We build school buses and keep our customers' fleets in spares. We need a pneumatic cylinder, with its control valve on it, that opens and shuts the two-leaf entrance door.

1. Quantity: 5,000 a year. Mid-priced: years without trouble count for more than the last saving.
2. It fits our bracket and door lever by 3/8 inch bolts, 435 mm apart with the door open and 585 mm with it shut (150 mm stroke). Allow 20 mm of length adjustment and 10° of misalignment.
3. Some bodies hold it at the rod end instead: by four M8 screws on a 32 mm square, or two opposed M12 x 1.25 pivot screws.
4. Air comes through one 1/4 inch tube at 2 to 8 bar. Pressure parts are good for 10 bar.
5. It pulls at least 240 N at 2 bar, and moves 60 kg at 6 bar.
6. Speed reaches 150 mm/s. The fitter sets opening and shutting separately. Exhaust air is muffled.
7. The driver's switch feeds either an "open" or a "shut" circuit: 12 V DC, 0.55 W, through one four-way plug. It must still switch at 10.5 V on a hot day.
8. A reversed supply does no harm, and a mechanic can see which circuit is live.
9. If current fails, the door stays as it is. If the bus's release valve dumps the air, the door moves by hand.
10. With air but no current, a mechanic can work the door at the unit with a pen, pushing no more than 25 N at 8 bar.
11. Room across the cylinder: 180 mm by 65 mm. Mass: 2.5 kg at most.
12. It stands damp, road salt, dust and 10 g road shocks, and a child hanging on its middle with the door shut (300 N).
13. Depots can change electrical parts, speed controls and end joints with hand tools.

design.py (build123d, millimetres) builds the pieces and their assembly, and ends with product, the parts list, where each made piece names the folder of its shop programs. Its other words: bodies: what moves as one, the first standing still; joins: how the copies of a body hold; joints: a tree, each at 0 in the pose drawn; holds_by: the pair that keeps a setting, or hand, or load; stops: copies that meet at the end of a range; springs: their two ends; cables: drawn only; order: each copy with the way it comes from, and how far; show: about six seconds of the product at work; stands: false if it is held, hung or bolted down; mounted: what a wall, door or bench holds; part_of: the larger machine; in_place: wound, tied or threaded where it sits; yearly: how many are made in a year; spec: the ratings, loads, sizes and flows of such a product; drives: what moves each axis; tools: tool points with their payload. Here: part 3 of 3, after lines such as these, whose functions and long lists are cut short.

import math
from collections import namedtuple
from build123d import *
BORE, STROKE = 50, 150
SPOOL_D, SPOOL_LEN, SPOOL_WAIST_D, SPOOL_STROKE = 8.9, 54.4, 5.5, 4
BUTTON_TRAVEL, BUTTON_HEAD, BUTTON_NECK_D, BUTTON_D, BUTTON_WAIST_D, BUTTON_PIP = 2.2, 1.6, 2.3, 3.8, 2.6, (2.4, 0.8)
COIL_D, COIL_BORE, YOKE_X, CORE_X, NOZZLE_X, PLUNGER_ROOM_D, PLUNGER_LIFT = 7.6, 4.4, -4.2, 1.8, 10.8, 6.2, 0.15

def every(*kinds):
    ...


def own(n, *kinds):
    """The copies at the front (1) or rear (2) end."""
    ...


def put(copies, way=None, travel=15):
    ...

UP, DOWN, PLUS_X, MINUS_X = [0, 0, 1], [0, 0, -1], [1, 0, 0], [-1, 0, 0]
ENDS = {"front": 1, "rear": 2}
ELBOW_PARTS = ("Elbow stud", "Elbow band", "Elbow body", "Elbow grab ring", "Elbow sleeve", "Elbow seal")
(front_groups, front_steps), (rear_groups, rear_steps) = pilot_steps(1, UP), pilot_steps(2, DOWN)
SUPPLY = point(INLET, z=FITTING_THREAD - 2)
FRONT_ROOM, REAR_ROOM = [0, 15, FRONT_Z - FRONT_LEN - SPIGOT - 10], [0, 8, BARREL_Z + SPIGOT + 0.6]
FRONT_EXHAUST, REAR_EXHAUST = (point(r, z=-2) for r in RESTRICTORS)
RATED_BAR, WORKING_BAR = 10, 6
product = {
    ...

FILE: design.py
    "order": [
        {"group": "front cover", "steps": [put(["Front cover-1"]), put(["Rod bush-1"], DOWN, 35), put(["Rod seal-1"], UP),
                                           put(["Tube gasket-1"], DOWN)]},
        {"group": "piston", "steps": [put(["Piston-1"]), put(["Piston seal-1"], DOWN), put(["Wear ring-1"], UP), put(["Bumper-1"], UP),
                                      put(["Bumper-2"], DOWN)]},
        {"group": "rod", "steps": [put(["Rod-1"]), put(["@front cover"], DOWN, 220), put(["Piston gasket-1"], DOWN, 25),
                                   put(["@piston"], DOWN, 30)]},
        *[{"group": f"{end} eye", "steps": [put(own(n, "Eye housing", "Eye race", "Eye ball")), put(own(n, "Jam nut"), way, 35)]}
          for (end, n), way in zip(ENDS.items(), (DOWN, UP))],
        *[{"group": f"pilot piston {n}", "steps": [put(own(n, "Pilot piston")), put(own(n, "Pilot seal"), way, 5)]}
          for n, way in ((1, UP), (2, DOWN))],
        {"group": "spool", "steps": [put(["Spool-1"]), put(every("Spool seal")[:3], DOWN, 30), put(every("Spool seal")[3:], UP, 30),
                                     put(["@pilot piston 1"], UP, 8)]},
        *front_groups, *rear_groups,
        {"group": "valve", "steps": [
            put(["Valve body-1"]), put(["@spool"], UP, 65), put(["@pilot piston 2"], DOWN, 10), *front_steps, *rear_steps,
            put(every("Inlet body", "Inlet grab ring", "Inlet sleeve", "Inlet seal"), PLUS_X),
            *[put(own(n, "Restrictor body", "Silencer", "Needle", "Lock nut"), PLUS_X, 30) for n in (1, 2)],
            put(own(2, *ELBOW_PARTS), MINUS_X)]},
        # Both covers are screwed home with threadlocker; their timed threads bring the ports in line
        put(["Rear cover-1"]), put(["Tube gasket-2"], UP), put(["Barrel-1"], UP), put(["@rod"], UP, 200),
        put(["@front eye"], UP, 30), put(["@rear eye"], DOWN, 30),
        put(["Nipple-1"], PLUS_X), put(own(1, *ELBOW_PARTS), PLUS_X), put(["@valve"], PLUS_X),
        {"put": ["Air tube-1"], "in_place": "threaded"},  # it is bowed, and pushed into each elbow
        put(["Loom-1"], [0, -1, 0], 30), {"put": ["Valve tie-1", "Loom tie-1"], "in_place": "tied"},
        put(every("Main plug", "Plug contact"), [0, -1, 0], 40),
    ],
    "show": [
        {"move": {"front plunger": PLUNGER_LIFT, "spool": SPOOL_STROKE}, "seconds": 0.3},
        {"move": {"stroke": STROKE, "rear eye.turn": -8, "front eye.turn": 45}, "seconds": 2.2},
        {"move": {"front plunger": 0, "rod spin": 90, "front eye.tilt": 10}, "seconds": 0.7},
        {"move": {"rear button": BUTTON_TRAVEL, "spool": 0}, "seconds": 0.4},
        {"move": {"stroke": 0, "rear eye.turn": 0, "front eye.turn": 0, "rear button": 0}, "seconds": 2.2},
        {"move": {"rod spin": 0, "front eye.tilt": 0, "front needle": 360}, "seconds": 0.6},
    ],
    "spec": {
        "grams": 2100,
        "volts": 12, "watts": 0.55,
        "mates": [["Valve body-1", "G1/4"], ["Front cover-1", "M8"]],  # Rp 1/4 has the sizes of G 1/4
        "loads": [{"in": "Barrel-1", "bar": RATED_BAR}],
        "flows": [
            {"of": "air", "bar": WORKING_BAR, "in": SUPPLY, "out": FRONT_ROOM, "open": {"spool": 0}, "shut": {"spool": SPOOL_STROKE},
             "bore": 1.5},
            {"of": "air", "bar": WORKING_BAR, "in": SUPPLY, "out": REAR_ROOM, "open": {"spool": SPOOL_STROKE}, "shut": {"spool": 0}, "bore": 1},
            {"of": "air", "bar": WORKING_BAR, "in": FRONT_ROOM, "out": FRONT_EXHAUST, "open": {"spool": SPOOL_STROKE}, "shut": {"spool": 0},
             "bore": 1.5},
            {"of": "air", "bar": WORKING_BAR, "in": REAR_ROOM, "out": REAR_EXHAUST, "open": {"spool": 0}, "shut": {"spool": SPOOL_STROKE},
             "bore": 1},
        ],
    },
}
